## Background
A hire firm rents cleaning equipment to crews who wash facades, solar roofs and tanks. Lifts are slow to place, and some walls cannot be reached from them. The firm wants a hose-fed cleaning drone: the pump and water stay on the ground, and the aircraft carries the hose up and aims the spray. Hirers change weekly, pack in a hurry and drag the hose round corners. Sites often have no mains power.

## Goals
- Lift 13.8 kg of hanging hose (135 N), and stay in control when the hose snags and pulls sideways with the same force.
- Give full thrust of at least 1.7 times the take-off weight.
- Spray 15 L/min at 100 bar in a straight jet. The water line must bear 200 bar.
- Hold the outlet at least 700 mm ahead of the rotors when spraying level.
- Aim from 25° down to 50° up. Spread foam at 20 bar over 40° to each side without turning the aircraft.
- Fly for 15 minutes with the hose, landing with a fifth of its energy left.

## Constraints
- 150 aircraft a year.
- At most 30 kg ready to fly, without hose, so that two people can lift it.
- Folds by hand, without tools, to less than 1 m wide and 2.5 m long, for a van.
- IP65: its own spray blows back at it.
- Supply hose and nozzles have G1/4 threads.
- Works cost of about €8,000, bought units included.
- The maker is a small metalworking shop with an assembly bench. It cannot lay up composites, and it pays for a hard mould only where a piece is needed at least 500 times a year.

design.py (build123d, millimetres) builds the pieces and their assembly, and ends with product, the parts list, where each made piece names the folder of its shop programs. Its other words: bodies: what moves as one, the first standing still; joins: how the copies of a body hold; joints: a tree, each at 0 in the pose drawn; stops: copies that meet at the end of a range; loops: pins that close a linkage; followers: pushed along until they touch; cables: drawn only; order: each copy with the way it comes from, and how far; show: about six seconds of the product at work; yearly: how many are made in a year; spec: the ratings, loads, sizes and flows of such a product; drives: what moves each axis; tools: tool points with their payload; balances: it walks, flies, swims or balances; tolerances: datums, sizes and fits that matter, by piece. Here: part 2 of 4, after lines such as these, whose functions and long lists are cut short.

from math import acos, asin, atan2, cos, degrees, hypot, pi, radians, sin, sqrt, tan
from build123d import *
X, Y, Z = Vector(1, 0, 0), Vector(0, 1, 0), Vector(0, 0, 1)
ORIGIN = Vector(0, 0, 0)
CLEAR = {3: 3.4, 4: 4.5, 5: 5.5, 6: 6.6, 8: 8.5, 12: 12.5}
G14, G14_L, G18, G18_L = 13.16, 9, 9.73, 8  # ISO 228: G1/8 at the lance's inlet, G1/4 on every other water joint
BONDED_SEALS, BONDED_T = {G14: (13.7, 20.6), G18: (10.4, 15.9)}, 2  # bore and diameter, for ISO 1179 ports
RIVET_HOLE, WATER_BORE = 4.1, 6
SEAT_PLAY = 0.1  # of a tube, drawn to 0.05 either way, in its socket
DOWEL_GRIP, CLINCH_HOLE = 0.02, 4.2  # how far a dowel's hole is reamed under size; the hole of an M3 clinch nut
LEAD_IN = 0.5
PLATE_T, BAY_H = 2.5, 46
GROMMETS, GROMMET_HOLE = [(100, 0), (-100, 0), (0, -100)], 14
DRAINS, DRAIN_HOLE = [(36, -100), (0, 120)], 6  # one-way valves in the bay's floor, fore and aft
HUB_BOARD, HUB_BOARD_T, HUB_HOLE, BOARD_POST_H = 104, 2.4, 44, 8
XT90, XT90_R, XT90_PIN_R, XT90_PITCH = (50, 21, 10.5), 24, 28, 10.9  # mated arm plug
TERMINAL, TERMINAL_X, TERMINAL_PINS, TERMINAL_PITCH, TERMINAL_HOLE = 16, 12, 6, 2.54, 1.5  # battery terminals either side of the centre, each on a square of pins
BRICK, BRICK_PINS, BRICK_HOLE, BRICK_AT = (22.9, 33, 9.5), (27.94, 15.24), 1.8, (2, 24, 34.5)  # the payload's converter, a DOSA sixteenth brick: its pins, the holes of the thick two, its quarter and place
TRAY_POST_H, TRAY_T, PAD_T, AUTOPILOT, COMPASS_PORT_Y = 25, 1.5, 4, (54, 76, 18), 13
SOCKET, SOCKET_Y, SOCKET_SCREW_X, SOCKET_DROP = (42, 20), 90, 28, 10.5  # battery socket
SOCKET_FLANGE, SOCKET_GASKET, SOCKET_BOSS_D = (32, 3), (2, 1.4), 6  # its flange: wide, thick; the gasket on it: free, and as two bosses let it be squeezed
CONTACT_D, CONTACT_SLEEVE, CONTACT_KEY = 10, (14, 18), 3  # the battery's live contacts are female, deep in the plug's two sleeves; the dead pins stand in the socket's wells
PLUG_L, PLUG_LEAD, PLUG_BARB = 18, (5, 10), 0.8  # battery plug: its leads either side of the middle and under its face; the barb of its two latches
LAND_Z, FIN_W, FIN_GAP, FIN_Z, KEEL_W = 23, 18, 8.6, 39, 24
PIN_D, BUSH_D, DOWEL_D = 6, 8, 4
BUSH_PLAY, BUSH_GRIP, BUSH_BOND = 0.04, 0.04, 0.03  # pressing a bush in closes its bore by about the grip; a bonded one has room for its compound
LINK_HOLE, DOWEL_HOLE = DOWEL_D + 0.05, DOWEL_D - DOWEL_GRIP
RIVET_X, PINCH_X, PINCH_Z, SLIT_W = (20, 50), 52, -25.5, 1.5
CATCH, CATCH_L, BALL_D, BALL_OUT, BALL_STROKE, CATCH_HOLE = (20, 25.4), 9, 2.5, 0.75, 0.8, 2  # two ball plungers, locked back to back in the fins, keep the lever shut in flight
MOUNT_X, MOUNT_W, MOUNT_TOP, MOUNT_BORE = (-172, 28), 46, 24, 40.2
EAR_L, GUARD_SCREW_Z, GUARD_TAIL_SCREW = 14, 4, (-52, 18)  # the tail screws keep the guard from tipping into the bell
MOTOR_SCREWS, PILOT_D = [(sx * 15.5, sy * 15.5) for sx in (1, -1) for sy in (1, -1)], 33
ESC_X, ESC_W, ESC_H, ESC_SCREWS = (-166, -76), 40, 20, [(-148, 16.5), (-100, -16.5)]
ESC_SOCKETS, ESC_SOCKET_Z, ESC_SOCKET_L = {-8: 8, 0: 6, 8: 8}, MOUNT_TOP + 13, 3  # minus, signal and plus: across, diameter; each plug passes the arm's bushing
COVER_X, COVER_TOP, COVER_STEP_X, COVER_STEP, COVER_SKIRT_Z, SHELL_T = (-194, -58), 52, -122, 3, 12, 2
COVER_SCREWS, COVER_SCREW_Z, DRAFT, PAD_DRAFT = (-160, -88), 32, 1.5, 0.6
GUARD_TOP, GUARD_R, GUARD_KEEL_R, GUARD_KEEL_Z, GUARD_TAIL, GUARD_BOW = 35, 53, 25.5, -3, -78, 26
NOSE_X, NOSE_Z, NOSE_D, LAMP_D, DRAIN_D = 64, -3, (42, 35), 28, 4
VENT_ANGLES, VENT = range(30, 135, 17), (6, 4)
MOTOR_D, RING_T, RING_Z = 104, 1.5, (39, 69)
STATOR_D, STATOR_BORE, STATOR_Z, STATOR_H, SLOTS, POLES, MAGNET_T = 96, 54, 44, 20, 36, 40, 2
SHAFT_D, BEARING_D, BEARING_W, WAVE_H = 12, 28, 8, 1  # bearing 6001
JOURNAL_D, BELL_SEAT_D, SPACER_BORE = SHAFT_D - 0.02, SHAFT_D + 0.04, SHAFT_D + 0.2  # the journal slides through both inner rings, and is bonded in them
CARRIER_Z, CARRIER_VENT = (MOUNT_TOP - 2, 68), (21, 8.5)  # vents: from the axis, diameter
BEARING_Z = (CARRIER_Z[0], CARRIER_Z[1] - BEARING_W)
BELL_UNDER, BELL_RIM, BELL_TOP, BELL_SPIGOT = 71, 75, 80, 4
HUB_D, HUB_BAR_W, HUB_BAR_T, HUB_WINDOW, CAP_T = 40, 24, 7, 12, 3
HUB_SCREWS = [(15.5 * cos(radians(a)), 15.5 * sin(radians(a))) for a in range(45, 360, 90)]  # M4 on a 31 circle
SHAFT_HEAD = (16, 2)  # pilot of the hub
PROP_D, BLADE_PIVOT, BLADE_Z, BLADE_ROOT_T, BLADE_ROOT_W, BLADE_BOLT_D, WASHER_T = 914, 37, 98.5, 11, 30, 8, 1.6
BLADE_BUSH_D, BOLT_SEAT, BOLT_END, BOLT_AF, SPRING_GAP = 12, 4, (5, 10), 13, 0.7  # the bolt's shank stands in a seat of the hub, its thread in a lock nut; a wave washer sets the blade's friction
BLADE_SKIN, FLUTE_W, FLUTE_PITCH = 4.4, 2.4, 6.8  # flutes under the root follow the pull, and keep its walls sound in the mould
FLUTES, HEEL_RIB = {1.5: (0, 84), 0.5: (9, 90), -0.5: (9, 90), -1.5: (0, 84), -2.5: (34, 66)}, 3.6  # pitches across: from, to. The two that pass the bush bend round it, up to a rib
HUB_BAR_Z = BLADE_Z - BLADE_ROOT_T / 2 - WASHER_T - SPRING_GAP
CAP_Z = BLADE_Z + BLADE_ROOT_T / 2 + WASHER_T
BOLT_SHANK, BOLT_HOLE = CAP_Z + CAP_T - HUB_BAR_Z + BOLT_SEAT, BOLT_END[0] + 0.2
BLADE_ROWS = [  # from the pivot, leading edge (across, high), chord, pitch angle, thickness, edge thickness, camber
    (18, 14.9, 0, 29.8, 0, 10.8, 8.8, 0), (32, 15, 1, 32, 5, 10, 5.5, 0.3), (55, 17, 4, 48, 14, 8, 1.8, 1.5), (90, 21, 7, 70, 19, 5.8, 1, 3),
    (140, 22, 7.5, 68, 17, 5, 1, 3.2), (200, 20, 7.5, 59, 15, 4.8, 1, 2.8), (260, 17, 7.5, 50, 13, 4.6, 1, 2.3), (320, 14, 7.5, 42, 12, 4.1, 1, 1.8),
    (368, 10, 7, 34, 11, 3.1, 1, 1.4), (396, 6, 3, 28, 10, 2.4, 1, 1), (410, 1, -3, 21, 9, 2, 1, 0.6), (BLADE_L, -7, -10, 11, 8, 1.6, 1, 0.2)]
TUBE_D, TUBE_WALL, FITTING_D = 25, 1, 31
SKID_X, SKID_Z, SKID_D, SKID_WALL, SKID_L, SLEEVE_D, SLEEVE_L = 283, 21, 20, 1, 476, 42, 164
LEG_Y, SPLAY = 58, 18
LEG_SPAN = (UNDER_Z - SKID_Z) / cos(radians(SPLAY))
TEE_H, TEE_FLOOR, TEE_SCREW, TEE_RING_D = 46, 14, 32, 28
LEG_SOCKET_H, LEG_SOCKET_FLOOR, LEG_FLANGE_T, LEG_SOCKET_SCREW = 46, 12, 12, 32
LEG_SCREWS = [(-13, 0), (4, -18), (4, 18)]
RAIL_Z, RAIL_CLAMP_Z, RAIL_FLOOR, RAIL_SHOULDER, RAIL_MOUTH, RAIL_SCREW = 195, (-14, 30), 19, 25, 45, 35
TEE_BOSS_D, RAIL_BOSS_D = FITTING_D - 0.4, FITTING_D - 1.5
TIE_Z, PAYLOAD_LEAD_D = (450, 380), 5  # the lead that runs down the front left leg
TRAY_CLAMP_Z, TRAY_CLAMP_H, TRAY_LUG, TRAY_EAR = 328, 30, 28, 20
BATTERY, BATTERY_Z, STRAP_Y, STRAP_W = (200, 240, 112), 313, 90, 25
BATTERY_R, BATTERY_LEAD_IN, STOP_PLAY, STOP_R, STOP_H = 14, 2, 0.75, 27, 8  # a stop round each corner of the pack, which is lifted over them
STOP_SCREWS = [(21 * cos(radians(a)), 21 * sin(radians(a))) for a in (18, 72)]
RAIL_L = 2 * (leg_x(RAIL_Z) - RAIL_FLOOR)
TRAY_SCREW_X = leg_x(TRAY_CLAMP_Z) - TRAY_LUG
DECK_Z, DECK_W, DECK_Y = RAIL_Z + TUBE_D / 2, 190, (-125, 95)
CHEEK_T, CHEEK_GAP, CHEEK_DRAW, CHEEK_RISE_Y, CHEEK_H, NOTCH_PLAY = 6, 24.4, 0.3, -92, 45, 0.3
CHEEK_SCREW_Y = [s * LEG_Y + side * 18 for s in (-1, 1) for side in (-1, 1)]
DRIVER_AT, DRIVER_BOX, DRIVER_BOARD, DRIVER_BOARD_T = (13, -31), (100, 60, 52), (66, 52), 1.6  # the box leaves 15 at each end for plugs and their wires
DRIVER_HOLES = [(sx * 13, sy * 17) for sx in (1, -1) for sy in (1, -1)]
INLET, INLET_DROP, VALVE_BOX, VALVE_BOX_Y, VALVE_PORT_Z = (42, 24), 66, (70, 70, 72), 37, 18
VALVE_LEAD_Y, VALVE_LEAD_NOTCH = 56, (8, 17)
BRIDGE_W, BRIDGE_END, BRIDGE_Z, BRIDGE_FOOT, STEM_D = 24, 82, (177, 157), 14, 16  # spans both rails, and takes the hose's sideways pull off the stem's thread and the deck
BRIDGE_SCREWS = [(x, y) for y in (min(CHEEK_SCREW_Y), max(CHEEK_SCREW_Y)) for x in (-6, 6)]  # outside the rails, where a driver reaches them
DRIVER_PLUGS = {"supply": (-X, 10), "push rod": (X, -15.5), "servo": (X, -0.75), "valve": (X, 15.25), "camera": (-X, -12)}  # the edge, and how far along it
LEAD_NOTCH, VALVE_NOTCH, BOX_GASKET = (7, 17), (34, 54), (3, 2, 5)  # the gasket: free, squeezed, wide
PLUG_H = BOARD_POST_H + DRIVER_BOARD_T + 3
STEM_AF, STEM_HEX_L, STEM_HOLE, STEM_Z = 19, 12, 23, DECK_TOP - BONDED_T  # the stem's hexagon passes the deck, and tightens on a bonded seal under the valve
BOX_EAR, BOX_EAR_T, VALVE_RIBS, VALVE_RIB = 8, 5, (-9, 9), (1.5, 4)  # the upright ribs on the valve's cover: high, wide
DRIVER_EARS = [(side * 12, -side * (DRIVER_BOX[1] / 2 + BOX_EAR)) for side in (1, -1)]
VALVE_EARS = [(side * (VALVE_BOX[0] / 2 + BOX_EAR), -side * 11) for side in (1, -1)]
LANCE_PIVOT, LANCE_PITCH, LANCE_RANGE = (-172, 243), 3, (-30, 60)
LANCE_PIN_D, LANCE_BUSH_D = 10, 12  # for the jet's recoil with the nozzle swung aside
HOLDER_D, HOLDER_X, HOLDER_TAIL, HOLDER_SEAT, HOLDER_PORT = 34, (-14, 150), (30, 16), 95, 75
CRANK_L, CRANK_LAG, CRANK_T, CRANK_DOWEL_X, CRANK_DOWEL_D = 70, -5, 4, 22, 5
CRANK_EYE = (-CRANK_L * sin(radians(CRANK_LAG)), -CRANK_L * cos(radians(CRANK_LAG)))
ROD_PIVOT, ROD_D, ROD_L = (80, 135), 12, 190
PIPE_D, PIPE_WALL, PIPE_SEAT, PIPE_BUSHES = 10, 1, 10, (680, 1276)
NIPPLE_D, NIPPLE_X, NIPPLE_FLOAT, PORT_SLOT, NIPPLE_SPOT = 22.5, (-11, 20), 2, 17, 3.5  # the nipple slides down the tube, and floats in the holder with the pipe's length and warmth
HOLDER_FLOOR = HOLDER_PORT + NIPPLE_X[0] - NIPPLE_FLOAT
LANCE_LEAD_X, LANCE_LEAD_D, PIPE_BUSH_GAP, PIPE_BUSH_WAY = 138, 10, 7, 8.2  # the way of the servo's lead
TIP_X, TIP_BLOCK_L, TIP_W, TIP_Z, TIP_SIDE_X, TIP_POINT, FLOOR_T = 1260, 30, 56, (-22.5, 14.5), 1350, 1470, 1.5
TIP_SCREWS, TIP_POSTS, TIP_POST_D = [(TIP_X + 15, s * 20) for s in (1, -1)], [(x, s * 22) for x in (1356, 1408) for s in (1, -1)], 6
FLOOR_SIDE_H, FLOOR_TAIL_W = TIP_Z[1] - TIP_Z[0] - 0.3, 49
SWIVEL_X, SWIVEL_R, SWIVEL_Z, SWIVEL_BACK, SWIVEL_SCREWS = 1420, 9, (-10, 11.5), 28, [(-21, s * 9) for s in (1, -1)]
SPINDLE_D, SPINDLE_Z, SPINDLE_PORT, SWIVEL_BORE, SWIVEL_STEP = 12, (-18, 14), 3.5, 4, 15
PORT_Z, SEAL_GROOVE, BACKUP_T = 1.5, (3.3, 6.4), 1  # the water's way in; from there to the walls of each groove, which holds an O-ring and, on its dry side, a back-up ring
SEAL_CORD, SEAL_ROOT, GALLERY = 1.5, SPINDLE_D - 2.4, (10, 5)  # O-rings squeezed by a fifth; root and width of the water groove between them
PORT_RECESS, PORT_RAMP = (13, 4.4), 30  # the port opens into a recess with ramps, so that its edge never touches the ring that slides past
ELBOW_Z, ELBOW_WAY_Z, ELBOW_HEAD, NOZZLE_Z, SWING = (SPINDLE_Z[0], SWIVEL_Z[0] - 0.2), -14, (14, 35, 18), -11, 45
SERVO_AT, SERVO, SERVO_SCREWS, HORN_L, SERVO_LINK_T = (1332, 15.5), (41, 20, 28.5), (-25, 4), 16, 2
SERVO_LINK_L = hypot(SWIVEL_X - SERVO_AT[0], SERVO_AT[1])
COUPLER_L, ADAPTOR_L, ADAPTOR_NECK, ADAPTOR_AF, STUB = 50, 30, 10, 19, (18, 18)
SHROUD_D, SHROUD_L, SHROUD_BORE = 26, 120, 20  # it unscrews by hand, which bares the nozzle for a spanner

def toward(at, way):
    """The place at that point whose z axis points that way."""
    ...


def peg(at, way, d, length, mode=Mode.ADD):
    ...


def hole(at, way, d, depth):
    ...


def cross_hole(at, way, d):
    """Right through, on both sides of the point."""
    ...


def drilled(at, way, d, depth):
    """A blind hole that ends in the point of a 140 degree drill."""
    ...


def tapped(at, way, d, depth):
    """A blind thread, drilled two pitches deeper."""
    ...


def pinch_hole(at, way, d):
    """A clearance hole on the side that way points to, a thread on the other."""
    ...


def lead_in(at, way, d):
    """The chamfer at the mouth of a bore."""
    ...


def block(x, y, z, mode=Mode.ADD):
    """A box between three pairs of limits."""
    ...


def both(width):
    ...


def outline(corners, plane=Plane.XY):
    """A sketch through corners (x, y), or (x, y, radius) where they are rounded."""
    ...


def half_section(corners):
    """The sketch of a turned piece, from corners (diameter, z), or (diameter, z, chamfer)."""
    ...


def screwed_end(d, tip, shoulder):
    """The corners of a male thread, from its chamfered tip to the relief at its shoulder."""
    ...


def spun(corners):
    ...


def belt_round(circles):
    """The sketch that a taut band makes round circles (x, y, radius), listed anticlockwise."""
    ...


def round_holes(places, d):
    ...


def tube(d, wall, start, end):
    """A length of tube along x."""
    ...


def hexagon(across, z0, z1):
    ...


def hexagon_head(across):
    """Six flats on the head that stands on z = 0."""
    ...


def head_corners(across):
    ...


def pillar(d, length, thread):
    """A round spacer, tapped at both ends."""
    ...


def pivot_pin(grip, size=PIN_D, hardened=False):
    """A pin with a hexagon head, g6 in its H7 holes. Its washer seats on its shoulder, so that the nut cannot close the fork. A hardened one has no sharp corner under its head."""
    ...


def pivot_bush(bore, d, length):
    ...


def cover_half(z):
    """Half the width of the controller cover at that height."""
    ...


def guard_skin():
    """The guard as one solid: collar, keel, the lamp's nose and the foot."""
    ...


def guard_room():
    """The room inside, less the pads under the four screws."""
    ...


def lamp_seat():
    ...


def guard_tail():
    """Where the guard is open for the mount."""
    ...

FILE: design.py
def guard_vents():
    with BuildPart() as form:
        for angle in (side * a for a in VENT_ANGLES for side in (1, -1)):
            vent = [(-VENT[0] / 2 - 1, GUARD_TOP + VENT[1]), (-VENT[0] / 2, GUARD_TOP - VENT[1]), (VENT[0] / 2, GUARD_TOP - VENT[1]), (VENT[0] / 2 + 1, GUARD_TOP + VENT[1])]
            extrude(outline(vent, Plane.YZ.offset(GUARD_R)).rotate(Axis.Z, angle), 4, both=True)
    return form.part


def make_motor_guard():
    skin, openings = guard_skin(), [guard_room(), lamp_seat(), guard_tail(), guard_vents()]
    with BuildPart() as part:
        add(skin)
        for opening in openings:
            add(opening, mode=Mode.SUBTRACT)
        for x, z in ((0, GUARD_SCREW_Z), GUARD_TAIL_SCREW):
            cross_hole((x, 0, z), Y, CLEAR[3])
        hole(Z * GUARD_KEEL_Z, -Z, DRAIN_D, 2 * GUARD_KEEL_R)
    return part.part


def make_stator_carrier():
    (low, high), seat = CARRIER_Z, STATOR_BORE - 0.05
    tight, free = BEARING_D - 0.02, BEARING_D + 0.025  # the lower bearing is pressed in; the upper one is bonded while the wave washer loads it
    with BuildPart() as part:
        revolve(half_section([(tight, low, 0.4), (PILOT_D - 0.05, low, 0.4), (PILOT_D - 0.05, MOUNT_TOP), (STATOR_BORE + 2, MOUNT_TOP, 0.4), (STATOR_BORE + 2, STATOR_Z), (seat, STATOR_Z), (seat, high, 0.8),
                              (free, high, 0.4), (free, BEARING_Z[1] - WAVE_H), (BEARING_D - 4, BEARING_Z[1] - WAVE_H), (BEARING_D - 4, low + BEARING_W), (tight, low + BEARING_W)]))
        for x, y in MOTOR_SCREWS:
            tapped((x, y, MOUNT_TOP), Z, 4, 10)
        with Locations(Z * high), PolarLocations(CARRIER_VENT[0], 4):
            Hole(CARRIER_VENT[1] / 2)
        for angle in (quarter + a for quarter in range(0, 360, 90) for a in (30, 60)):
            drilled((X * CARRIER_VENT[0]).rotate(Axis.Z, angle) + Z * high, -Z, CARRIER_VENT[1], high - STATOR_Z + 2)
    return part.part


def make_flux_ring():
    bore = MOTOR_D - 2 * RING_T
    with BuildPart() as part:
        revolve(half_section([(bore, RING_Z[0], 0.3), (MOTOR_D, RING_Z[0], 0.3), (MOTOR_D, RING_Z[1]), (bore, RING_Z[1], 0.3)]))
    return part.part


def make_bell():
    spigot, rim, inner = MOTOR_D - 2 * RING_T - 0.06, RING_Z[1], MOTOR_D - 2 * RING_T - 4
    with BuildPart() as part:
        revolve(half_section([(SHAFT_D, BELL_UNDER), (inner, BELL_UNDER), (inner, rim - BELL_SPIGOT), (spigot, rim - BELL_SPIGOT, 0.4), (spigot, rim), (MOTOR_D, rim), (MOTOR_D, BELL_RIM, 0.8),
                              (HUB_D + 10, BELL_RIM + 1), (HUB_D, BELL_TOP), (SHAFT_D, BELL_TOP, 0.8)]))
        with BuildSketch(Plane.XY.offset(BELL_UNDER - 1)) as windows:
            Circle(MOTOR_D / 2 - 7)
            Circle(HUB_D / 2 + 2, mode=Mode.SUBTRACT)
            with PolarLocations(MOTOR_D / 4, 6):
                Rectangle(MOTOR_D / 2, 8, mode=Mode.SUBTRACT)
            fillet(windows.vertices(), 4.5)
        extrude(amount=BELL_TOP - BELL_UNDER + 2, mode=Mode.SUBTRACT)
        for x, y in HUB_SCREWS:
            cross_hole((x, y, BELL_TOP), Z, 4)
    return part.part


def make_motor_shaft():
    d, seat, groove, head = JOURNAL_D, BELL_SEAT_D, BEARING_Z[0], BELL_TOP + SHAFT_HEAD[1]
    with BuildPart() as part:
        revolve(half_section([(0, groove - 3.5), (d, groove - 3.5, 0.6), (d, groove - 1.15), (9, groove - 1.15), (9, groove), (d, groove), (d, BELL_UNDER), (seat, BELL_UNDER + 0.5),  # groove for DIN 6799
                              (seat, BELL_TOP, 0.5), (SHAFT_HEAD[0] - 0.04, BELL_TOP), (SHAFT_HEAD[0] - 0.04, head, 0.5), (0, head)]))
    return part.part


def make_bell_spacer():
    with BuildPart() as part:
        revolve(half_section([(SPACER_BORE, CARRIER_Z[1]), (16.5, CARRIER_Z[1]), (16.5, BELL_UNDER), (SPACER_BORE, BELL_UNDER)]))
    return part.part


# ---- Propeller
def hub_plan():
    with BuildSketch(mode=Mode.PRIVATE) as sketch:
        Circle(HUB_D / 2)
        SlotCenterToCenter(2 * BLADE_PIVOT, HUB_BAR_W)
        fillet(sketch.vertices().filter_by(lambda v: abs(v.X) < HUB_D / 2), 5.5)
    return sketch.sketch


def make_propeller_hub():
    plan = hub_plan()
    with BuildPart() as part:
        peg(Z * BELL_TOP, Z, HUB_D, CAP_Z - BELL_TOP)
        extrude(Plane.XY.offset(HUB_BAR_Z) * plan, HUB_BAR_T, dir=-Z)
        block(both(HUB_WINDOW), both(HUB_D), (HUB_BAR_Z, CAP_Z), Mode.SUBTRACT)
        cross_hole(Z * BELL_TOP, Z, SHAFT_HEAD[0])
        for x, y in HUB_SCREWS:
            cross_hole((x, y, BELL_TOP), Z, CLEAR[4])
        for side in (1, -1):
            cross_hole((side * BLADE_PIVOT, 0, BELL_TOP), Z, BOLT_HOLE)
            hole((side * BLADE_PIVOT, 0, HUB_BAR_Z), -Z, BLADE_BOLT_D, BOLT_SEAT)
            lead_in((side * BLADE_PIVOT, 0, HUB_BAR_Z), -Z, BLADE_BOLT_D)
    return part.part


def make_hub_cap():
    plan = hub_plan()
    with BuildPart() as part:
        with BuildSketch():
            add(plan)
            round_holes(HUB_SCREWS, CLEAR[4])
            round_holes([(BLADE_PIVOT, 0), (-BLADE_PIVOT, 0)], BLADE_BOLT_D)
            round_holes([(0, 0)], SHAFT_HEAD[0])
        extrude(amount=CAP_T)
        for side in (1, -1):
            lead_in((side * BLADE_PIVOT, 0, CAP_T), -Z, BLADE_BOLT_D)
    return part.part


def make_blade_bolt():
    """Its full shank is carried in cap and hub; the thread only draws its shoulder down on the floor of the seat."""
    d, shoulder = BLADE_BOLT_D - 0.01, -BOLT_SHANK
    tip = shoulder - BOLT_END[1]
    with BuildPart() as part:
        revolve(half_section([(0, tip), *screwed_end(BOLT_END[0], tip, shoulder), (d, shoulder, 0.3), (d, 0, LEAD_IN), *head_corners(BOLT_AF)]))
        hexagon_head(BOLT_AF)
    return part.part


def blade_bush_outside():
    """The groove keys the bush in the blade that is moulded round it."""
    d, half = BLADE_BUSH_D, BLADE_ROOT_T / 2
    return [(d, -half), (d, -1), (d - 1, -1), (d - 1, 1), (d, 1), (d, half)]


def make_blade_bush():
    bore, half = BLADE_BOLT_D + BUSH_PLAY, BLADE_ROOT_T / 2
    with BuildPart() as part:
        revolve(half_section([(bore, -half, 0.3), *blade_bush_outside(), (bore, half, 0.3)]))
    return part.part


def blade_line(row, side):
    """Points from leading to trailing edge: on the back (side 1), the face (-1) or the camber line (0)."""
    x, y, z, chord, pitch, thick, edge, camber = row
    body = lambda s: 2.6 * sqrt(s) * (1 - s) if edge < thick / 2 else (4 * s * (1 - s)) ** 0.3
    high = lambda s: z - s * chord * tan(radians(pitch)) + 4 * camber * s * (1 - s) + side * (edge + (thick - edge) * body(s)) / 2
    return [Vector(x, y - s * chord, high(s)) for s in (0, 0.05, 0.15, 0.3, 0.5, 0.7, 0.85, 0.95, 1)]


def blade_section(row):
    back, face = blade_line(row, 1), blade_line(row, -1)[::-1]
    return Face(Wire([Edge.make_spline(back), Edge.make_line(back[-1], face[0]), Edge.make_spline(face), Edge.make_line(face[-1], back[0])]))


def blade_form():
    with BuildPart() as form:
        with BuildSketch():
            Circle(BLADE_ROOT_W / 2)
            Rectangle(BLADE_ROWS[0][0], BLADE_ROOT_W, align=(Align.MIN, Align.CENTER))
        extrude(amount=BLADE_ROOT_T / 2, both=True)
        chamfer(form.edges().filter_by(Plane.XY).filter_by(lambda edge: edge.center().X < BLADE_ROWS[0][0] - 1), 1)
        loft([blade_section(row) for row in BLADE_ROWS])
    return form.part


def blade_flutes(skin):
    bend = max(FLUTES) * FLUTE_PITCH
    with BuildPart() as form:
        with BuildSketch(Plane.XY.offset(-BLADE_ROOT_T / 2 - 3)):
            for across, (start, end) in FLUTES.items():
                with Locations(((start + end) / 2, across * FLUTE_PITCH)):
                    SlotCenterToCenter(end - start, FLUTE_W)
            for side in (1, -1):
                with BuildLine(mode=Mode.PRIVATE) as heel:
                    CenterArc((0, 0), bend, side * 90, side * degrees(acos((HEEL_RIB + FLUTE_W) / 2 / bend)))
                SlotArc(heel.edge(), FLUTE_W)
        extrude(amount=BLADE_ROOT_T + 3, taper=1)
        add(Pos(0, 0, -BLADE_SKIN) * skin, mode=Mode.INTERSECT)
    return form.part


def make_blade_ccw():
    skin = blade_form()
    flutes = blade_flutes(skin)
    with BuildPart() as part:
        add(skin)
        add(flutes, mode=Mode.SUBTRACT)
        add(spun([(0, -BLADE_ROOT_T / 2), *blade_bush_outside(), (0, BLADE_ROOT_T / 2)]), mode=Mode.SUBTRACT)
    return part.part


def make_blade_cw():
    other = make_blade_ccw()
    with BuildPart() as part:
        mirror(other, Plane.XZ)
    return part.part


# ---- Landing gear; z runs up the leg, +x outward
def make_leg():
    with BuildPart() as part:
        revolve(half_section([(d, z) for d, z in ((TUBE_D, TEE_FLOOR), (TUBE_D, LEG_SPAN - LEG_SOCKET_FLOOR), (TUBE_D - 2 * TUBE_WALL, LEG_SPAN - LEG_SOCKET_FLOOR), (TUBE_D - 2 * TUBE_WALL, TEE_FLOOR))]))
        for z in LEG_HOLES:
            cross_hole(Z * z, Y, CLEAR[4])
    return part.part


def make_leg_socket():
    ears = [(x * cos(radians(SPLAY)) - 1, y, 6.5) for x, y in LEG_SCREWS]
    with BuildPart() as part:
        extrude(Plane.XY.offset(-LEG_FLANGE_T) * belt_round(ears[:2] + [(0.5, 0, FITTING_D / 2 + 1)] + ears[2:]), 2 * LEG_FLANGE_T, dir=Z)
        peg(ORIGIN, -Z, FITTING_D, LEG_SOCKET_H)
        split(bisect_by=Plane(PLUMB), keep=Keep.BOTTOM)
        hole(Z * -LEG_SOCKET_H, Z, TUBE_D + SEAT_PLAY, LEG_SOCKET_H - LEG_SOCKET_FLOOR)
        lead_in(Z * -LEG_SOCKET_H, Z, TUBE_D + SEAT_PLAY)
        cross_hole(Z * -LEG_SOCKET_SCREW, Y, CLEAR[4])
        inner, *outer = [(PLUMB * Pos(x, y)).position for x, y in LEG_SCREWS]
        tapped(inner, -Plane(PLUMB).z_dir, 4, 9)
        for at in outer:
            hole(at, -Plane(PLUMB).z_dir, 4, LEG_FLANGE_T + 2)
    return part.part


def make_skid_tee():
    with BuildPart() as part:
        with BuildSketch(Plane.XZ):
            add(outline([(-FITTING_D / 2, TEE_FLOOR), (1 - TEE_RING_D / 2, -TEE_RING_D / 2, TEE_RING_D / 2 - 1.5), (TEE_RING_D / 2 - 1, -TEE_RING_D / 2, TEE_RING_D / 2 - 1.5), (FITTING_D / 2, TEE_FLOOR)]))
        extrude(amount=FITTING_D / 2, both=True)
        peg(Z * TEE_FLOOR, Z, TEE_BOSS_D, TEE_H - TEE_FLOOR)
        hole(Z * TEE_H, -Z, TUBE_D + SEAT_PLAY, TEE_H - TEE_FLOOR)
        lead_in(Z * TEE_H, -Z, TUBE_D + SEAT_PLAY)
        cross_hole(ORIGIN, Y, SKID_D + SEAT_PLAY)
        for side in (1, -1):
            lead_in(Y * side * FITTING_D / 2, Y * -side, SKID_D + SEAT_PLAY)
        cross_hole(Z * TEE_SCREW, Y, CLEAR[4])
        hole(ORIGIN, -Z, 4, TEE_RING_D)  # set screw on the skid
    return part.part


def make_skid():
    with BuildPart() as part:
        tube(SKID_D, SKID_WALL, *both(SKID_L))
    return part.part


def make_skid_sleeve():
    with BuildPart() as part:
        tube(SLEEVE_D, (SLEEVE_D - SKID_D) / 2, 0, SLEEVE_L)
    return part.part


def make_tray_clamp():
    lug = (PLUMB * Pos(-TRAY_LUG, 0, BATTERY_Z - TRAY_CLAMP_Z))
    with BuildPart() as part:
        with BuildSketch() as plan:
            Circle(FITTING_D / 2)
            add(outline([(-TRAY_LUG - 10, -8, 3), (TRAY_EAR + 5, -8, 3), (TRAY_EAR + 5, 8, 3), (-TRAY_LUG - 10, 8, 3)]))
            fillet(plan.vertices().filter_by(lambda v: abs(v.X) < FITTING_D / 2), 5.5)
        extrude(amount=TRAY_CLAMP_H / 2, both=True)
        split(bisect_by=Plane(lug), keep=Keep.TOP)
        cross_hole(ORIGIN, Z, TUBE_D + SEAT_PLAY)
        lead_in(Z * TRAY_CLAMP_H / 2, -Z, TUBE_D + SEAT_PLAY)
        block((0, TRAY_EAR + 6), both(SLIT_W), both(TRAY_CLAMP_H), Mode.SUBTRACT)
        pinch_hole(X * TRAY_EAR, Y, 4)
        tapped(lug.position, Plane(lug).z_dir, 5, 10)
    return part.part


def make_battery_tray():
    """Each strap lies in a notch between a wing and the ear of a corner stop."""
    x, wing, ear = BATTERY[0] / 2, STRAP_Y - STRAP_W / 2 - 2, STRAP_Y + STRAP_W / 2 + 1.5
    out, y = (size / 2 - BATTERY_R + STOP_R for size in BATTERY[:2])
    quarter = [(TRAY_SCREW_X + 8, wing - 6, 6), (x, wing, 1), (x, ear, 1), (out, ear, 1), (out, y, STOP_R)]
    half = [(a, -b, r) for a, b, r in quarter[::-1]] + quarter
    with BuildPart() as part:
        with BuildSketch():
            add(outline(half + [(-a, -b, r) for a, b, r in half]))
            round_holes([(sx * TRAY_SCREW_X, sy * LEG_Y) for sx in (1, -1) for sy in (1, -1)], CLEAR[5])
            round_holes([tuple((stop * Pos(at)).position)[:2] for stop in STOPS for at in STOP_SCREWS], CLEAR[4])
            with GridLocations(60, 20, 3, 11):
                SlotOverall(48, 11, mode=Mode.SUBTRACT)
            with GridLocations(2 * (x + 30), 0, 2, 1):
                RectangleRounded(46, 84, 10, mode=Mode.SUBTRACT)
        extrude(amount=PLATE_T)
    return part.part


def make_battery_stop():
    with BuildPart() as part:
        with BuildSketch() as plan:
            Circle(STOP_R)
            Circle(BATTERY_R + STOP_PLAY, mode=Mode.SUBTRACT)
            Rectangle(STOP_R, STOP_R, align=Align.MIN, mode=Mode.INTERSECT)
            fillet(plan.vertices(), 1)
            round_holes(STOP_SCREWS, 4)
        extrude(amount=STOP_H)
    return part.part


def make_rail_clamp():
    inward = -Plane(PLUMB).x_dir
    with BuildPart() as part:
        with BuildSketch(Plane.XY.offset(RAIL_CLAMP_Z[0])):
            Circle(FITTING_D / 2)
            Rectangle(RAIL_MOUTH, FITTING_D, align=(Align.MAX, Align.CENTER))
        extrude(amount=RAIL_CLAMP_Z[1] - RAIL_CLAMP_Z[0])
        split(bisect_by=Plane(inward * RAIL_SHOULDER, z_dir=inward), keep=Keep.BOTTOM)
        peg(inward * RAIL_SHOULDER, inward, RAIL_BOSS_D, RAIL_MOUTH - RAIL_SHOULDER)
        cross_hole(ORIGIN, Z, TUBE_D + SEAT_PLAY)
        lead_in(Z * RAIL_CLAMP_Z[0], Z, TUBE_D + SEAT_PLAY)
        lead_in(Z * RAIL_CLAMP_Z[1], -Z, TUBE_D + SEAT_PLAY)
        hole(inward * RAIL_MOUTH, -inward, TUBE_D + SEAT_PLAY, RAIL_MOUTH - RAIL_FLOOR)
        lead_in(inward * RAIL_MOUTH, -inward, TUBE_D + SEAT_PLAY)
        cross_hole(ORIGIN, Y, CLEAR[4])
        cross_hole(inward * RAIL_SCREW, Y, CLEAR[4])
    return part.part


def make_rail():
    with BuildPart() as part:
        tube(TUBE_D, TUBE_WALL, *both(RAIL_L))
        for x in both(RAIL_L - 2 * (RAIL_SCREW - RAIL_FLOOR)):
            cross_hole(X * x, Y, CLEAR[4])
    return part.part


# ---- Deck
def make_deck():
    with BuildPart() as part:
        with BuildSketch():
            add(outline([(-DECK_W / 2, DECK_Y[0], 16), (DECK_W / 2 - 35, DECK_Y[0], 16), (DECK_W / 2, DECK_Y[0] + 45, 16), (DECK_W / 2, DECK_Y[1], 12), (-DECK_W / 2, DECK_Y[1], 12)]))
            with Locations((0, DECK_Y[0])):
                RectangleRounded(CHEEK_GAP + 2 * CHEEK_T + 6, 2 * (CHEEK_RISE_Y - DECK_Y[0]), 2, mode=Mode.SUBTRACT)
            round_holes(CHEEK_HOLES + BRIDGE_HOLES + VALVE_HOLES + CAMERA_HOLES, CLEAR[3])
            round_holes(DRIVER_POSTS + BOX_HOLES, CLINCH_HOLE)
            round_holes([INLET], STEM_HOLE)
            with Locations((-68, 5)):
                RectangleRounded(32, 140, 10, mode=Mode.SUBTRACT)
            with Locations((77, -42)):
                RectangleRounded(18, 66, 8, mode=Mode.SUBTRACT)
        extrude(amount=PLATE_T)
    return part.part


def rail_notches():
    with Locations(*[(y, RAIL_Z + NOTCH_PLAY / 2) for y in both(2 * LEG_Y)]):
        Circle((TUBE_D + NOTCH_PLAY) / 2, mode=Mode.SUBTRACT)
        Rectangle(TUBE_D + NOTCH_PLAY, TUBE_D, align=(Align.CENTER, Align.MIN), mode=Mode.SUBTRACT)


def make_seat_cheek():
    """Drawn as seen from the side: x is the drone's y, y its height."""
    (py, pz), (ry, rz), top = LANCE_PIVOT, ROD_PIVOT, DECK_Z - CHEEK_DRAW
    with BuildPart() as part:
        with BuildSketch():
            add(outline([(DECK_Y[1], top, 3), (CHEEK_RISE_Y - 1, top, 3), (py + 8, pz + 13, 12), (py - 13, pz + 13, 12), (py - 13, pz - 38, 12), (py + 54, pz - 44, 8),
                         (py + 64, top - CHEEK_H, 10), (ry - 40, top - CHEEK_H, 10), (ry - 10, rz - 10, 9), (DECK_Y[1], rz - 10, 9)]))
            rail_notches()
            with Locations((0, top - CHEEK_H / 2)):
                RectangleRounded(62, 22, 6, mode=Mode.SUBTRACT)
            add(outline([(ry - 26, top - 39, 4), (ry + 6, top - 39, 4), (ry + 6, rz + 11, 4), (ry - 4, rz + 11, 4)]), mode=Mode.SUBTRACT)
            add(outline([(py - 2, pz - 13, 4), (py - 2, pz - 28, 4), (py + 38, pz - 32, 3), (py + 12, pz - 13, 4)]), mode=Mode.SUBTRACT)
            round_holes([LANCE_PIVOT], LANCE_PIN_D)
            round_holes([ROD_PIVOT], PIN_D)
        extrude(amount=CHEEK_T)
        for y in CHEEK_SCREW_Y:
            tapped((y, top, CHEEK_T / 2), -Y, 3, 9)
    return part.part

def make_inlet_bridge():
    """Drawn like a cheek. The stem's shank runs through its foot; a notch clears the stem's hexagon."""
    (under, foot), top, y = BRIDGE_Z, DECK_Z - CHEEK_DRAW, INLET[1]
    floor = DECK_Z - STEM_HEX_L - 1
    with BuildPart() as part:
        with BuildSketch():
            add(outline([(-BRIDGE_END, top, 1), (-BRIDGE_END, under, 12), (y - 2 * BRIDGE_FOOT, under, 8), (y - BRIDGE_FOOT, foot, 3), (y + BRIDGE_FOOT, foot, 3), (y + 2 * BRIDGE_FOOT, under, 8), (BRIDGE_END, under, 12), (BRIDGE_END, top, 1)]))
            rail_notches()
            with Locations((y, floor)):
                RectangleRounded(STEM_AF + 8, 2 * STEM_HEX_L, 3.5, align=(Align.CENTER, Align.MIN), mode=Mode.SUBTRACT)
            with Locations((-14, (top + under) / 2)):
                RectangleRounded(40, top - under - 10, 5, mode=Mode.SUBTRACT)
        extrude(amount=BRIDGE_W)
        hole((y, foot, BRIDGE_W / 2), Y, STEM_D + SEAT_PLAY, top - foot)
        lead_in((y, floor, BRIDGE_W / 2), -Y, STEM_D + SEAT_PLAY)
        for across, along in BRIDGE_SCREWS:
            tapped((along, top, BRIDGE_W / 2 + across), -Y, 3, 9)
    return part.part


def make_seat_pin():
    return pivot_pin(CHEEK_GAP + 2 * CHEEK_T)


def make_lance_pin():
    return pivot_pin(CHEEK_GAP + 2 * CHEEK_T, LANCE_PIN_D)


def plug_mouth(name):
    """Where that plug of the driver board reaches the board's edge."""
    edge, along = DRIVER_PLUGS[name]
    return edge * DRIVER_BOARD[0] / 2 + Y * along


def make_driver_board():
    with BuildPart() as part:
        with BuildSketch():
            RectangleRounded(*DRIVER_BOARD, 4)
            round_holes(DRIVER_HOLES, 3.2)
        extrude(amount=DRIVER_BOARD_T)
    return part.part


def deck_box(size, ears, notches, lift=0):
    """An upturned box with two ears; notches (side, along, width, height) let leads in at its rim, which the ears hold off the deck by lift."""
    w, l, h = size
    with BuildPart() as part:
        with BuildSketch():
            RectangleRounded(w, l, 6)
        extrude(amount=h)
        fillet(part.edges().group_by(Axis.Z)[-1], 3)
        with BuildSketch():
            for x, y in ears:
                SlotCenterPoint((max(-w / 2, min(x, w / 2)), max(-l / 2, min(y, l / 2))), (x, y), 12)
        extrude(amount=BOX_EAR_T)
        with BuildSketch():
            RectangleRounded(w - 2 * SHELL_T, l - 2 * SHELL_T, 4)
        extrude(amount=h - SHELL_T, mode=Mode.SUBTRACT)
        if lift:
            block(both(w + 2), both(l + 2), (0, lift), Mode.SUBTRACT)
        for ear in ears:
            cross_hole(ear, Z, CLEAR[3])
        for way, along, wide, high in notches:
            with BuildSketch(Plane(along, x_dir=Z.cross(way), z_dir=way)):
                RectangleRounded(wide, 2 * high, wide / 2 - 0.5)
            extrude(amount=w, mode=Mode.SUBTRACT)
    return part.part


def make_driver_cover():
    return deck_box(DRIVER_BOX, DRIVER_EARS, [(edge, plug_mouth(name), *LEAD_NOTCH) for name, (edge, _) in DRIVER_PLUGS.items()], BOX_GASKET[1])


def make_driver_gasket():
    (w, l, *_), (free, _, wide) = DRIVER_BOX, BOX_GASKET
    with BuildPart() as part:
        with BuildSketch():
            RectangleRounded(w + 1, l + 1, 6.5)
            RectangleRounded(w + 1 - 2 * wide, l + 1 - 2 * wide, 2, mode=Mode.SUBTRACT)
        extrude(amount=free)
    return part.part


def make_valve_cover():
    """A stone guard over the sealed valve. Its inner side is open, so that it slides out from under the battery's tray."""
    box = deck_box(VALVE_BOX, VALVE_EARS, [(-X, (0, INLET[1] - 1 - VALVE_BOX_Y, 0), *VALVE_NOTCH), (X, (0, VALVE_LEAD_Y - VALVE_BOX_Y, 0), *VALVE_LEAD_NOTCH)])
    (high, wide), side, top = VALVE_RIB, VALVE_BOX[0] / 2, VALVE_BOX[2] - 3
    with BuildPart() as part:
        add(box)
        for y in VALVE_RIBS:
            extrude(outline([(side, 0), (side + high, 0), (side + high, top - 2 * high), (side, top)], Plane.XZ.offset(-y)), wide / 2, both=True)
    return part.part


def make_inlet_stem():
    top, end = BONDED_T + G14_L, -INLET_DROP - G14_L
    with BuildPart() as part:
        hexagon(STEM_AF, end, top)
        revolve(half_section([(WATER_BORE, end), *screwed_end(G14, end, -INLET_DROP), (STEM_D, -INLET_DROP), (STEM_D, -STEM_HEX_L), (24, -STEM_HEX_L), (24, 0),
                              *screwed_end(G14, top, 0)[::-1], (WATER_BORE, top)]), mode=Mode.INTERSECT)
    return part.part


# ---- Lance
def make_lance_holder():
    (tail, mouth), (flats, width) = HOLDER_X, HOLDER_TAIL
    with BuildPart() as part:
        add(toward(ORIGIN, X) * spun([(0, tail), (HOLDER_D, tail, 2), (HOLDER_D, mouth, 2), (0, mouth)]))
        hole(X * mouth, -X, TUBE_D + SEAT_PLAY, mouth - HOLDER_SEAT)
        lead_in(X * mouth, -X, TUBE_D + SEAT_PLAY)
        hole(X * HOLDER_SEAT, -X, NIPPLE_D + 0.25, HOLDER_SEAT - HOLDER_FLOOR)
        for side in (1, -1):
            block((tail, flats), (side * width / 2, side * HOLDER_D), both(HOLDER_D), Mode.SUBTRACT)
        with BuildSketch(Plane.XZ), Locations((HOLDER_PORT, 0)):
            SlotCenterToCenter(2 * NIPPLE_FLOAT, PORT_SLOT)
        extrude(amount=HOLDER_D, mode=Mode.SUBTRACT)
        cross_hole(ORIGIN, Y, LANCE_BUSH_D)
        cross_hole(X * CRANK_DOWEL_X, Y, CRANK_DOWEL_D - DOWEL_GRIP)
        hole(X * LANCE_LEAD_X, -Z, LANCE_LEAD_D, HOLDER_D)
    return part.part


def make_lance_bush():
    return pivot_bush(LANCE_PIN_D + BUSH_PLAY + BUSH_GRIP, LANCE_BUSH_D + BUSH_GRIP, KEEL_W)


def make_lance_crank():
    with BuildPart() as part:
        with BuildSketch():
            add(belt_round([(0, 0, 15), (*CRANK_EYE, 7.5), (CRANK_DOWEL_X, 0, 7.5)]))
            round_holes([(0, 0)], LANCE_BUSH_D)
            round_holes([(CRANK_DOWEL_X, 0)], CRANK_DOWEL_D - DOWEL_GRIP)
            round_holes([CRANK_EYE], PIN_D)
        extrude(amount=CRANK_T)
    return part.part


def make_crank_pin():
    return pivot_pin(KEEL_W)


def make_lance_tube():
    with BuildPart() as part:
        tube(TUBE_D, TUBE_WALL, HOLDER_SEAT, TIP_X + TIP_BLOCK_L)
        hole(X * LANCE_LEAD_X, -Z, LANCE_LEAD_D, TUBE_D)
    return part.part


def make_water_pipe():
    with BuildPart() as part:
        tube(PIPE_D, PIPE_WALL, HOLDER_PORT + NIPPLE_X[1] - PIPE_SEAT, SWIVEL_X - SWIVEL_BACK + PIPE_SEAT)
    return part.part


def make_pipe_nipple():
    """An elbow: the pipe's seat lies on its axis, the hose's thread in a spot face in its side. The hose end's short stud stops before the axis."""
    (back, mouth), seat = NIPPLE_X, PIPE_D + SEAT_PLAY
    with BuildPart() as part:
        revolve(half_section([(0, back), (NIPPLE_D, back, 1), (NIPPLE_D, mouth, 1), (seat, mouth, 0.4), (seat, mouth - PIPE_SEAT), (0, mouth - PIPE_SEAT)]))
        drilled(Z * mouth, -Z, WATER_BORE, mouth)
        hole(Y * -NIPPLE_D / 2, Y, PORT_SLOT, NIPPLE_SPOT)
        tapped(Y * (NIPPLE_SPOT - NIPPLE_D / 2), Y, G18, G18_L + 1)
    return part.part


def make_pipe_bush():
    """Open underneath, for the servo's lead and its plug."""
    d, bore = TUBE_D - 2 * TUBE_WALL - 0.5, PIPE_D + 0.3
    with BuildPart() as part:
        revolve(half_section([(bore, -6, 0.4), (d, -6, 1), (d, 6, 1), (bore, 6, 0.4)]))
        block(both(PIPE_BUSH_GAP), (-d, 0), both(d), Mode.SUBTRACT)
    return part.part


def make_tip_block():
    with BuildPart() as part:
        extrude(outline([(y, z, 1) for y, z in ((-TIP_W / 2, TIP_Z[0]), (TIP_W / 2, TIP_Z[0]), (TIP_W / 2, TIP_Z[1]), (-TIP_W / 2, TIP_Z[1]))], Plane.YZ), TIP_BLOCK_L, dir=X)
        cross_hole(ORIGIN, X, TUBE_D + SEAT_PLAY)
        lead_in(ORIGIN, X, TUBE_D + SEAT_PLAY)
        for x, y in TIP_SCREWS:
            tapped((x - TIP_X, y, TIP_Z[0]), Z, 3, 9)
            tapped((x - TIP_X, y, TIP_Z[1]), -Z, 3, 9)
    return part.part


def make_tip_roof():
    with BuildPart() as part:
        with BuildSketch():
            add(outline([(TIP_X, -TIP_W / 2, 2), (SWIVEL_X + 6, -TIP_W / 2, 12), (TIP_POINT + 6, 0, 8), (SWIVEL_X + 6, TIP_W / 2, 12), (TIP_X, TIP_W / 2, 2)]))
            round_holes(ROOF_HOLES, CLEAR[3])
        extrude(amount=PLATE_T)
    return part.part


def make_tip_floor():
    half, t, high = TIP_W / 2, FLOOR_T, FLOOR_SIDE_H
    with BuildPart() as part:
        u = [(-half, high), (-half, -t, 2 * t), (half, -t, 2 * t), (half, high), (half - t, high), (half - t, 0, t), (t - half, 0, t), (t - half, high)]
        extrude(outline(u, Plane.YZ.offset(TIP_SIDE_X)), SWIVEL_X - TIP_SIDE_X, dir=X)
        block((TIP_X, TIP_SIDE_X), both(FLOOR_TAIL_W), (-t, 0))
        for x, y in TIP_SCREWS + TIP_POSTS:
            hole((x, y, 0), -Z, CLEAR[3], t)
    return part.part


def make_tip_post():
    return pillar(TIP_POST_D, TIP_Z[1] - TIP_Z[0], 3)


def make_swivel_body():
    low, high = SWIVEL_Z
    with BuildPart() as part:
        with BuildSketch(Plane.XY.offset(low)):
            Circle(SWIVEL_R)
            add(outline([(0, SWIVEL_R), (-10, SWIVEL_R, 5), (-SWIVEL_STEP, 13, 2), (-SWIVEL_BACK, 13, 2), (-SWIVEL_BACK, -13, 2), (-SWIVEL_STEP, -13, 2), (-10, -SWIVEL_R, 5), (0, -SWIVEL_R)]))
        extrude(amount=TIP_Z[1] - low)
        block((-SWIVEL_STEP, SWIVEL_R), both(30), (high, TIP_Z[1]), Mode.SUBTRACT)
        cross_hole(ORIGIN, Z, SPINDLE_D)
        lead_in(Z * low, Z, SPINDLE_D)
        (d, wide), ramp = PORT_RECESS, (PORT_RECESS[0] - SPINDLE_D) / 2 / tan(radians(PORT_RAMP))
        revolve(half_section([(SPINDLE_D, PORT_Z - wide / 2 - ramp), (d, PORT_Z - wide / 2), (d, PORT_Z + wide / 2), (SPINDLE_D, PORT_Z + wide / 2 + ramp)]), mode=Mode.SUBTRACT)
        hole(X * -SWIVEL_BACK, X, PIPE_D + SEAT_PLAY, PIPE_SEAT)
        hole(Z * PORT_Z, -X, SWIVEL_BORE, SWIVEL_BACK)
        for x, y in SWIVEL_SCREWS:
            tapped((x, y, TIP_Z[1]), -Z, 3, 7.5)
    return part.part


def make_swivel_spindle():
    (low, top), d, clip = SPINDLE_Z, SPINDLE_D - 0.04, SWIVEL_Z[1] + 0.05
    groove = lambda root, z0, z1: [(d, z0), (root, z0), (root, z1), (d, z1)]
    near, far = SEAL_GROOVE
    wetted = [(size, PORT_Z + z) for size, z in groove(SEAL_ROOT, -far, -near) + groove(GALLERY[0], *both(GALLERY[1])) + groove(SEAL_ROOT, near, far)]
    with BuildPart() as part:
        revolve(half_section([(0, low), (d, low, 0.4), *wetted, *groove(9, clip, clip + 1.15), (d, top, 0.6), (0, top)]))  # top groove for DIN 6799
        drilled(Z * top, -Z, 4.2, top - ELBOW_WAY_Z + 2)
        hole(Z * top, -Z, 5, 6.5)
        cross_hole(Z * PORT_Z, X, SPINDLE_PORT)
        hole(Z * ELBOW_WAY_Z, X, SPINDLE_PORT, SPINDLE_D)
    return part.part


def make_nozzle_elbow():
    (low, high), (neck, face, size) = ELBOW_Z, ELBOW_HEAD
    with BuildPart() as part:
        with BuildSketch(Plane.XY.offset(low)) as plan:
            Circle(size / 2)
            Rectangle(face, size, align=(Align.MIN, Align.CENTER))
            SlotCenterPoint((0, -HORN_L / 2), (0, -HORN_L), 8)
            fillet(plan.vertices().filter_by(lambda v: 3.9 < abs(v.X) < 4.1 and -10 < v.Y < 0), 5.5)
        extrude(amount=high - low)
        block((neck, face), both(size), (NOZZLE_Z - size / 2, NOZZLE_Z + size / 2))
        cross_hole(ORIGIN, Z, SPINDLE_D)
        cross_hole(Y * -HORN_L, Z, 3)
        tapped((face, 0, NOZZLE_Z), -X, G14, G14_L + 2)
        hole(Z * ELBOW_WAY_Z, X, SWIVEL_BORE, face)
    return part.part


def make_servo_link():
    with BuildPart() as part:
        with BuildSketch():
            SlotCenterPoint((SERVO_LINK_L / 2, 0), (SERVO_LINK_L, 0), 8)
            round_holes([(0, 0), (SERVO_LINK_L, 0)], LINK_HOLE)
        extrude(amount=SERVO_LINK_T)
    return part.part


def make_nozzle_adaptor():
    end = ADAPTOR_L + STUB[1]
    with BuildPart() as part:
        hexagon(ADAPTOR_AF, -G14_L, end)
        revolve(half_section([(WATER_BORE, -G14_L), *screwed_end(G14, -G14_L, 0), (16, 0), (16, ADAPTOR_NECK), (26, ADAPTOR_NECK), (26, ADAPTOR_L),
                              *screwed_end(STUB[0], end, ADAPTOR_L)[::-1], (WATER_BORE, end)]), mode=Mode.INTERSECT)
        tapped(Z * end, -Z, G14, G14_L + 2)
    return part.part


def make_nozzle_shroud():
    with BuildPart() as part:
        revolve(half_section([(STUB[0], 0), (SHROUD_D, 0, 1.5), (SHROUD_D, SHROUD_L, 1.5), (SHROUD_BORE, SHROUD_L), (SHROUD_BORE, STUB[1]), (STUB[0], STUB[1])]))
    return part.part


# ---- Fasteners and other standard parts
def screw(d, length, head="button"):
    """ISO 7380 button head, ISO 4762 cap head, or an ISO 4026 set screw."""
    key = {"button": {3: 2, 4: 2.5, 5: 3}, "cap": {3: 2.5, 4: 3, 5: 4}, "set": {4: 2, 5: 2.5}}[head][d]
    top = {"button": 0.55 * d, "cap": d, "set": 0}[head]
    crown = {"button": [(d, 0), (1.9 * d, 0), (1.9 * d, 0.15 * top), (1.5 * d, 0.65 * top), (0.85 * d, top)], "cap": [(d, 0), (1.5 * d + 1, 0), (1.5 * d + 1, top, 0.1 * d)], "set": [(d, 0)]}[head]
    with BuildPart() as part:
        revolve(half_section([(0, -length), (d, -length, 0.12 * d), *crown, (0, top)]))
        with BuildSketch(Plane.XY.offset(top)):
            RegularPolygon(key / 2, 6, major_radius=False)
        extrude(amount=-0.4 * d, mode=Mode.SUBTRACT)
    return part.part


def nut(d, across, high, collar=0):
    with BuildPart() as part:
        hexagon(across, 0, high)
        if collar:
            peg(Z * high, Z, 0.93 * across, collar)
        cross_hole(ORIGIN, Z, d)
    return part.part


def ring(bore, d, high):
    with BuildPart() as part:
        revolve(half_section([(bore, 0), (d, 0), (d, high), (bore, high)]))
    return part.part


def dowel(d, length):
    with BuildPart() as part:
        revolve(half_section([(0, 0), (d, 0, d / 10), (d, length, d / 10), (0, length)]))
    return part.part


def rivet(grip):
    with BuildPart() as part:
        revolve(half_section([(0, 2.4), (3.6, 1.9), (7, 0.5), (7, 0), (4, 0), (4, -grip), (7, -grip), (7, -grip - 0.5), (3.6, -grip - 1.9), (0, -grip - 2.4)]))
    return part.part


def e_clip(groove, d, thick):
    with BuildPart() as part:
        with BuildSketch():
            Circle(d / 2)
            Circle(groove / 2, mode=Mode.SUBTRACT)
            add(outline([(0, -0.42 * groove), (d, -0.5 * groove), (d, 0.5 * groove), (0, 0.42 * groove)]), mode=Mode.SUBTRACT)
        extrude(amount=thick)
    return part.part


def o_ring(bore, cord):
    with BuildPart() as part:
        Torus((bore + cord) / 2, cord / 2)
    return part.part


def backup_ring():
    """Its scarf cut lets it open over the spindle."""
    with BuildPart() as part:
        add(ring(SEAL_ROOT, SPINDLE_D, BACKUP_T))
        with Locations(Pos(0, SPINDLE_D / 2, BACKUP_T / 2) * Rot(0, 30, 0)):
            Box(SPINDLE_D / 2, SPINDLE_D / 2, 0.1, mode=Mode.SUBTRACT)
    return part.part


def bearing_outer():
    with BuildPart() as part:
        revolve(half_section([(17.2, 0.3), (23.5, 0.3), (23.5, 0), (BEARING_D, 0, 0.3), (BEARING_D, BEARING_W, 0.3), (23.5, BEARING_W), (23.5, BEARING_W - 0.3), (17.2, BEARING_W - 0.3)]))
    return part.part


def hex_spacer(length):
    with BuildPart() as part:
        hexagon(5.5, 0, length)
        peg(ORIGIN, -Z, 3, 6 if length > 10 else 4)
        hole(Z * length, -Z, 3, 7)
    return part.part


def shoulder_screw():
    with BuildPart() as part:
        revolve(half_section([(0, -5.4), (3, -5.4, 0.3), (3, -2.4), (4, -2.4), (4, 0), (7, 0), (7, 1.4, 0.4), (0, 1.4)]))
    return part.part


def clinch_nut():
    with BuildPart() as part:
        revolve(half_section([(3, -0.9), (CLINCH_HOLE, -0.9), (CLINCH_HOLE, 0), (6.3, 0), (6.3, 1.5), (3, 1.5)]))
    return part.part


def grommet(*leads):
    """Its membrane is pierced by the leads (x, diameter), and closes round them."""
    with BuildPart() as part:
        revolve(half_section([(10.6, -2), (16, -2, 0.8), (16, 0), (GROMMET_HOLE, 0), (GROMMET_HOLE, PLATE_T), (16, PLATE_T), (16, PLATE_T + 2, 0.8), (0, PLATE_T + 2), (0, PLATE_T + 1), (10.6, PLATE_T + 1)]))
        for x, d in leads:
            cross_hole(X * x, Z, d)
    return part.part


def drain_valve():
    """A duckbill that snaps into the bay's floor: water runs out, and spray presses it shut. Its flat bill is drawn round"""
    with BuildPart() as part:
        revolve(half_section([(0, -8), (2, -8), (DRAIN_HOLE, -2), (8, -1), (8, 0), (DRAIN_HOLE, 0), (DRAIN_HOLE, PLATE_T), (9, PLATE_T), (9, PLATE_T + 0.6), (4, PLATE_T + 0.6), (4, -2), (0, -7)]))
    return part.part


def lead_seal(lead):
    """A slit grommet that slides into a notch of the driver's cover; z runs outward from the wall's inner face."""
    (wide, high), low = LEAD_NOTCH, BOX_GASKET[1]
    tongue = lambda more, z: outline([(-wide / 2 - more, low), (wide / 2 + more, low), (wide / 2 + more, high + more, wide / 2 - 0.5), (-wide / 2 - more, high + more, wide / 2 - 0.5)], Plane.XY.offset(z))
    with BuildPart() as part:
        extrude(tongue(0, 0), SHELL_T, dir=Z)
        for z in (-1, SHELL_T):
            extrude(tongue(1.5, z), 1, dir=Z)
        cross_hole(Y * PLUG_H, Z, lead)
    return part.part


def plunger_case():
    with BuildPart() as part:
        revolve(half_section([(0, -CATCH_L), (4, -CATCH_L, 0.4), (4, 0, 0.4), (BALL_D + 0.05, 0), (BALL_D + 0.05, -BALL_D - 0.2), (0, -BALL_D - 0.2)]))
    return part.part


def plunger_ball():
    with BuildPart() as part:
        with Locations(Z * (BALL_OUT - BALL_D / 2)):
            Sphere(BALL_D / 2)
    return part.part


def cable_tie():
    loop = lambda t: belt_round([(0, 0, TUBE_D / 2 + t), (0, (TUBE_D + PAYLOAD_LEAD_D) / 2, PAYLOAD_LEAD_D / 2 + t)])
    outside, inside = loop(1), loop(0)
    with BuildPart() as part:
        extrude(outside, 2, both=True)
        block(both(5), (-TUBE_D / 2 - 4, -TUBE_D / 2 + 1), both(6))
        extrude(inside, 4, both=True, mode=Mode.SUBTRACT)
    return part.part


def tube_plug():
    ribs = SKID_D - 2 * SKID_WALL + 0.05
    with BuildPart() as part:
        revolve(half_section([(0, -12), (ribs, -12, 1), (ribs, 0), (SKID_D, 0), (SKID_D, 2, 1), (0, 2)]))
    return part.part


# ---- Bought units
def stator_core():
    with BuildPart() as part:
        with BuildSketch():
            Circle(STATOR_BORE / 2 + 5)
            with PolarLocations(STATOR_D / 2 - 9, SLOTS):
                Rectangle(17, 2.8)
            with PolarLocations(STATOR_D / 2 - 0.7, SLOTS):
                Rectangle(1.2, 6.4)
            Circle(STATOR_BORE / 2, mode=Mode.SUBTRACT)
        extrude(amount=STATOR_H)
    return part.part


def stator_winding():
    """The end turns of the 36 coils and the copper in the slots."""
    inner, outer = STATOR_BORE / 2 + 5.2, STATOR_D / 2 - 1.6
    with BuildPart() as part:
        revolve(outline([(inner, -3.5, 2), (outer, -3.5, 2), (outer, STATOR_H + 3.5, 2), (inner, STATOR_H + 3.5, 2)], Plane.XZ))
        with Locations((0, 0, STATOR_H / 2)), PolarLocations((inner + outer) / 2, SLOTS):
            Box(outer - inner + 2, 2.8, STATOR_H, mode=Mode.SUBTRACT)
    return part.part


def magnet_ring():
    r = MOTOR_D / 2 - RING_T - 0.03
    with BuildPart() as part:
        with BuildSketch():
            Circle(r)
            Circle(r - MAGNET_T, mode=Mode.SUBTRACT)
            with PolarLocations(r - MAGNET_T, POLES):
                Rectangle(3, 1.2, mode=Mode.SUBTRACT)
        extrude(amount=STATOR_H)
    return part.part


def speed_controller():
    with BuildPart() as part:
        block(ESC_X, both(ESC_W), (MOUNT_TOP, MOUNT_TOP + ESC_H))
        chamfer(part.edges().group_by(Axis.Z)[-1], 1.5)
        for x, y in ESC_SCREWS:
            block((x - 4, x + 4), (y - 4, y + 4), (MOUNT_TOP + 5, COVER_TOP), Mode.SUBTRACT)
            cross_hole((x, y, MOUNT_TOP), Z, CLEAR[3])
        for y, d in ESC_SOCKETS.items():
            peg((ESC_X[0], y, ESC_SOCKET_Z), -X, d, ESC_SOCKET_L)
        for x in COVER_SCREWS:
            half = cover_half(COVER_SCREW_Z + 3) - SHELL_T
            peg((x, -half, COVER_SCREW_Z), Y, 6, 2 * half)
            for side in (1, -1):
                hole((x, side * half, COVER_SCREW_Z), Y * -side, 3, 8)
    return part.part


def lamp():
    with BuildPart() as part:
        revolve(half_section([(0, -14), (LAMP_D - 0.3, -14, 1), (LAMP_D - 0.1, -1), (LAMP_D - 3, -1), (LAMP_D - 8, 0.8), (0, 1.8)]))
    return part.part


def arm_plug():
    """An XT90 board socket with the arm's plug in it."""
    with BuildPart() as part:
        length, wide, high = XT90
        extrude(outline([(-wide / 2, 0), (wide / 2, 0), (wide / 2, high - 3), (wide / 2 - 3, high), (-wide / 2, high)], Plane.YZ), length, dir=X)
        block((length - 21, length - 20.4), both(wide), (high - 0.8, high), Mode.SUBTRACT)
    return part.part


def battery_terminal():
    """A press-fit M8 block with the lead's ring lug screwed on it. Its square pins bite 0.01 into the holes' plating; they are drawn round"""
    with BuildPart() as part:
        block(both(TERMINAL), both(TERMINAL), (0, 10))
        block(both(TERMINAL - 2), (-7, 14), (10, 12))
        hexagon(13, 12, 17)
        peg((0, 11, 16), Y, 10, 12)
        with GridLocations(TERMINAL_PITCH, TERMINAL_PITCH, TERMINAL_PINS, TERMINAL_PINS):
            Cylinder(TERMINAL_HOLE / 2 + 0.01, HUB_BOARD_T + 1, align=(Align.CENTER, Align.CENTER, Align.MAX))
    return part.part


def payload_converter():
    with BuildPart() as part:
        with BuildSketch():
            RectangleRounded(*BRICK[:2], 1)
        extrude(amount=BRICK[2])
    return part.part


def battery_socket():
    """The airframe's side, dead when parted: a pin in each of two wells, of which one has a keyway."""
    (sleeve, long), (wide, thick), gap = CONTACT_SLEEVE, SOCKET_FLANGE, SOCKET_GASKET[1]
    with BuildPart() as part:
        with BuildSketch(Plane.XY.offset(-SOCKET_DROP)):
            RectangleRounded(*SOCKET, 3)
        extrude(amount=SOCKET_DROP + 35)
        with BuildSketch(Plane.XY.offset(-gap)):
            SlotCenterToCenter(2 * SOCKET_SCREW_X, wide)
        extrude(amount=-thick)
        block(both(SOCKET[0] + 2 * PLUG_BARB + 0.2), both(10), (-SOCKET_DROP, 2.5 - SOCKET_DROP))  # the ledges that the plug's latches hook over
        block((-0.1, TERMINAL_X - CONTACT_D / 2), both(CONTACT_KEY + 0.2), (-SOCKET_DROP, long + 1 - SOCKET_DROP), Mode.SUBTRACT)
        for side in (1, -1):
            peg(X * side * SOCKET_SCREW_X, -Z, SOCKET_BOSS_D, gap)
            hole(X * side * SOCKET_SCREW_X, -Z, CLEAR[3], gap + thick)
            hole((side * TERMINAL_X, 0, -SOCKET_DROP), Z, sleeve + 0.1, long + 1)
            peg((side * TERMINAL_X, 0, long + 1 - SOCKET_DROP), -Z, CONTACT_D, long - 2)
    return part.part


def battery_plug():
    """The battery's side, always live: its female contacts begin 6 down in two insulating sleeves, out of reach of a finger, tool or plate's edge.
    A latch at each end snaps over the socket's ledge; squeezing their tails frees them."""
    sleeve, long = CONTACT_SLEEVE
    end, arm = SOCKET[0] / 2, SOCKET[0] / 2 + PLUG_BARB + 0.2
    latch = [(end, 9 - PLUG_L), (arm, 9 - PLUG_L), (arm, 2.5), (arm - PLUG_BARB, 2.5), (arm - PLUG_BARB, 3.3), (arm + 0.4, 5.5), (arm + 1.5, 5.5), (arm + 2.5, -PLUG_L), (arm + 1, -PLUG_L), (arm + 0.7, 7 - PLUG_L), (end, 7 - PLUG_L)]
    with BuildPart() as part:
        with BuildSketch():
            RectangleRounded(*SOCKET, 3)
        extrude(amount=-PLUG_L)
        block((0, TERMINAL_X), both(CONTACT_KEY), (0, long))
        for side in (1, -1):
            extrude(outline([(side * x, z) for x, z in latch], Plane.XZ), 5, both=True)
            peg((side * PLUG_LEAD[0], 0, -PLUG_LEAD[1]), -Y, 11, SOCKET[1])
            peg(X * side * TERMINAL_X, Z, sleeve, long)
            hole((side * TERMINAL_X, 0, long), -Z, CONTACT_D + 0.05, long - 1)
    return part.part


def electronics_case(size, sockets):
    """A closed unit with keyed sockets (x, y, the way they face) in its sides."""
    with BuildPart() as part:
        with BuildSketch():
            RectangleRounded(*size[:2], 4)
        extrude(amount=size[2])
        chamfer(part.edges().group_by(Axis.Z)[-1], 1.5)
        for x, y, way in sockets:
            with BuildSketch(Plane((x, y, size[2] / 2), x_dir=Z.cross(way), z_dir=way)):
                Trapezoid(9, 6, 80)
            extrude(amount=3)
    return part.part


def damping_pad():
    with BuildPart() as part:
        with BuildSketch():
            RectangleRounded(AUTOPILOT[0] - 4, AUTOPILOT[1] - 6, 8)
            RectangleRounded(AUTOPILOT[0] - 24, AUTOPILOT[1] - 26, 4, mode=Mode.SUBTRACT)
        extrude(amount=PAD_T)
    return part.part
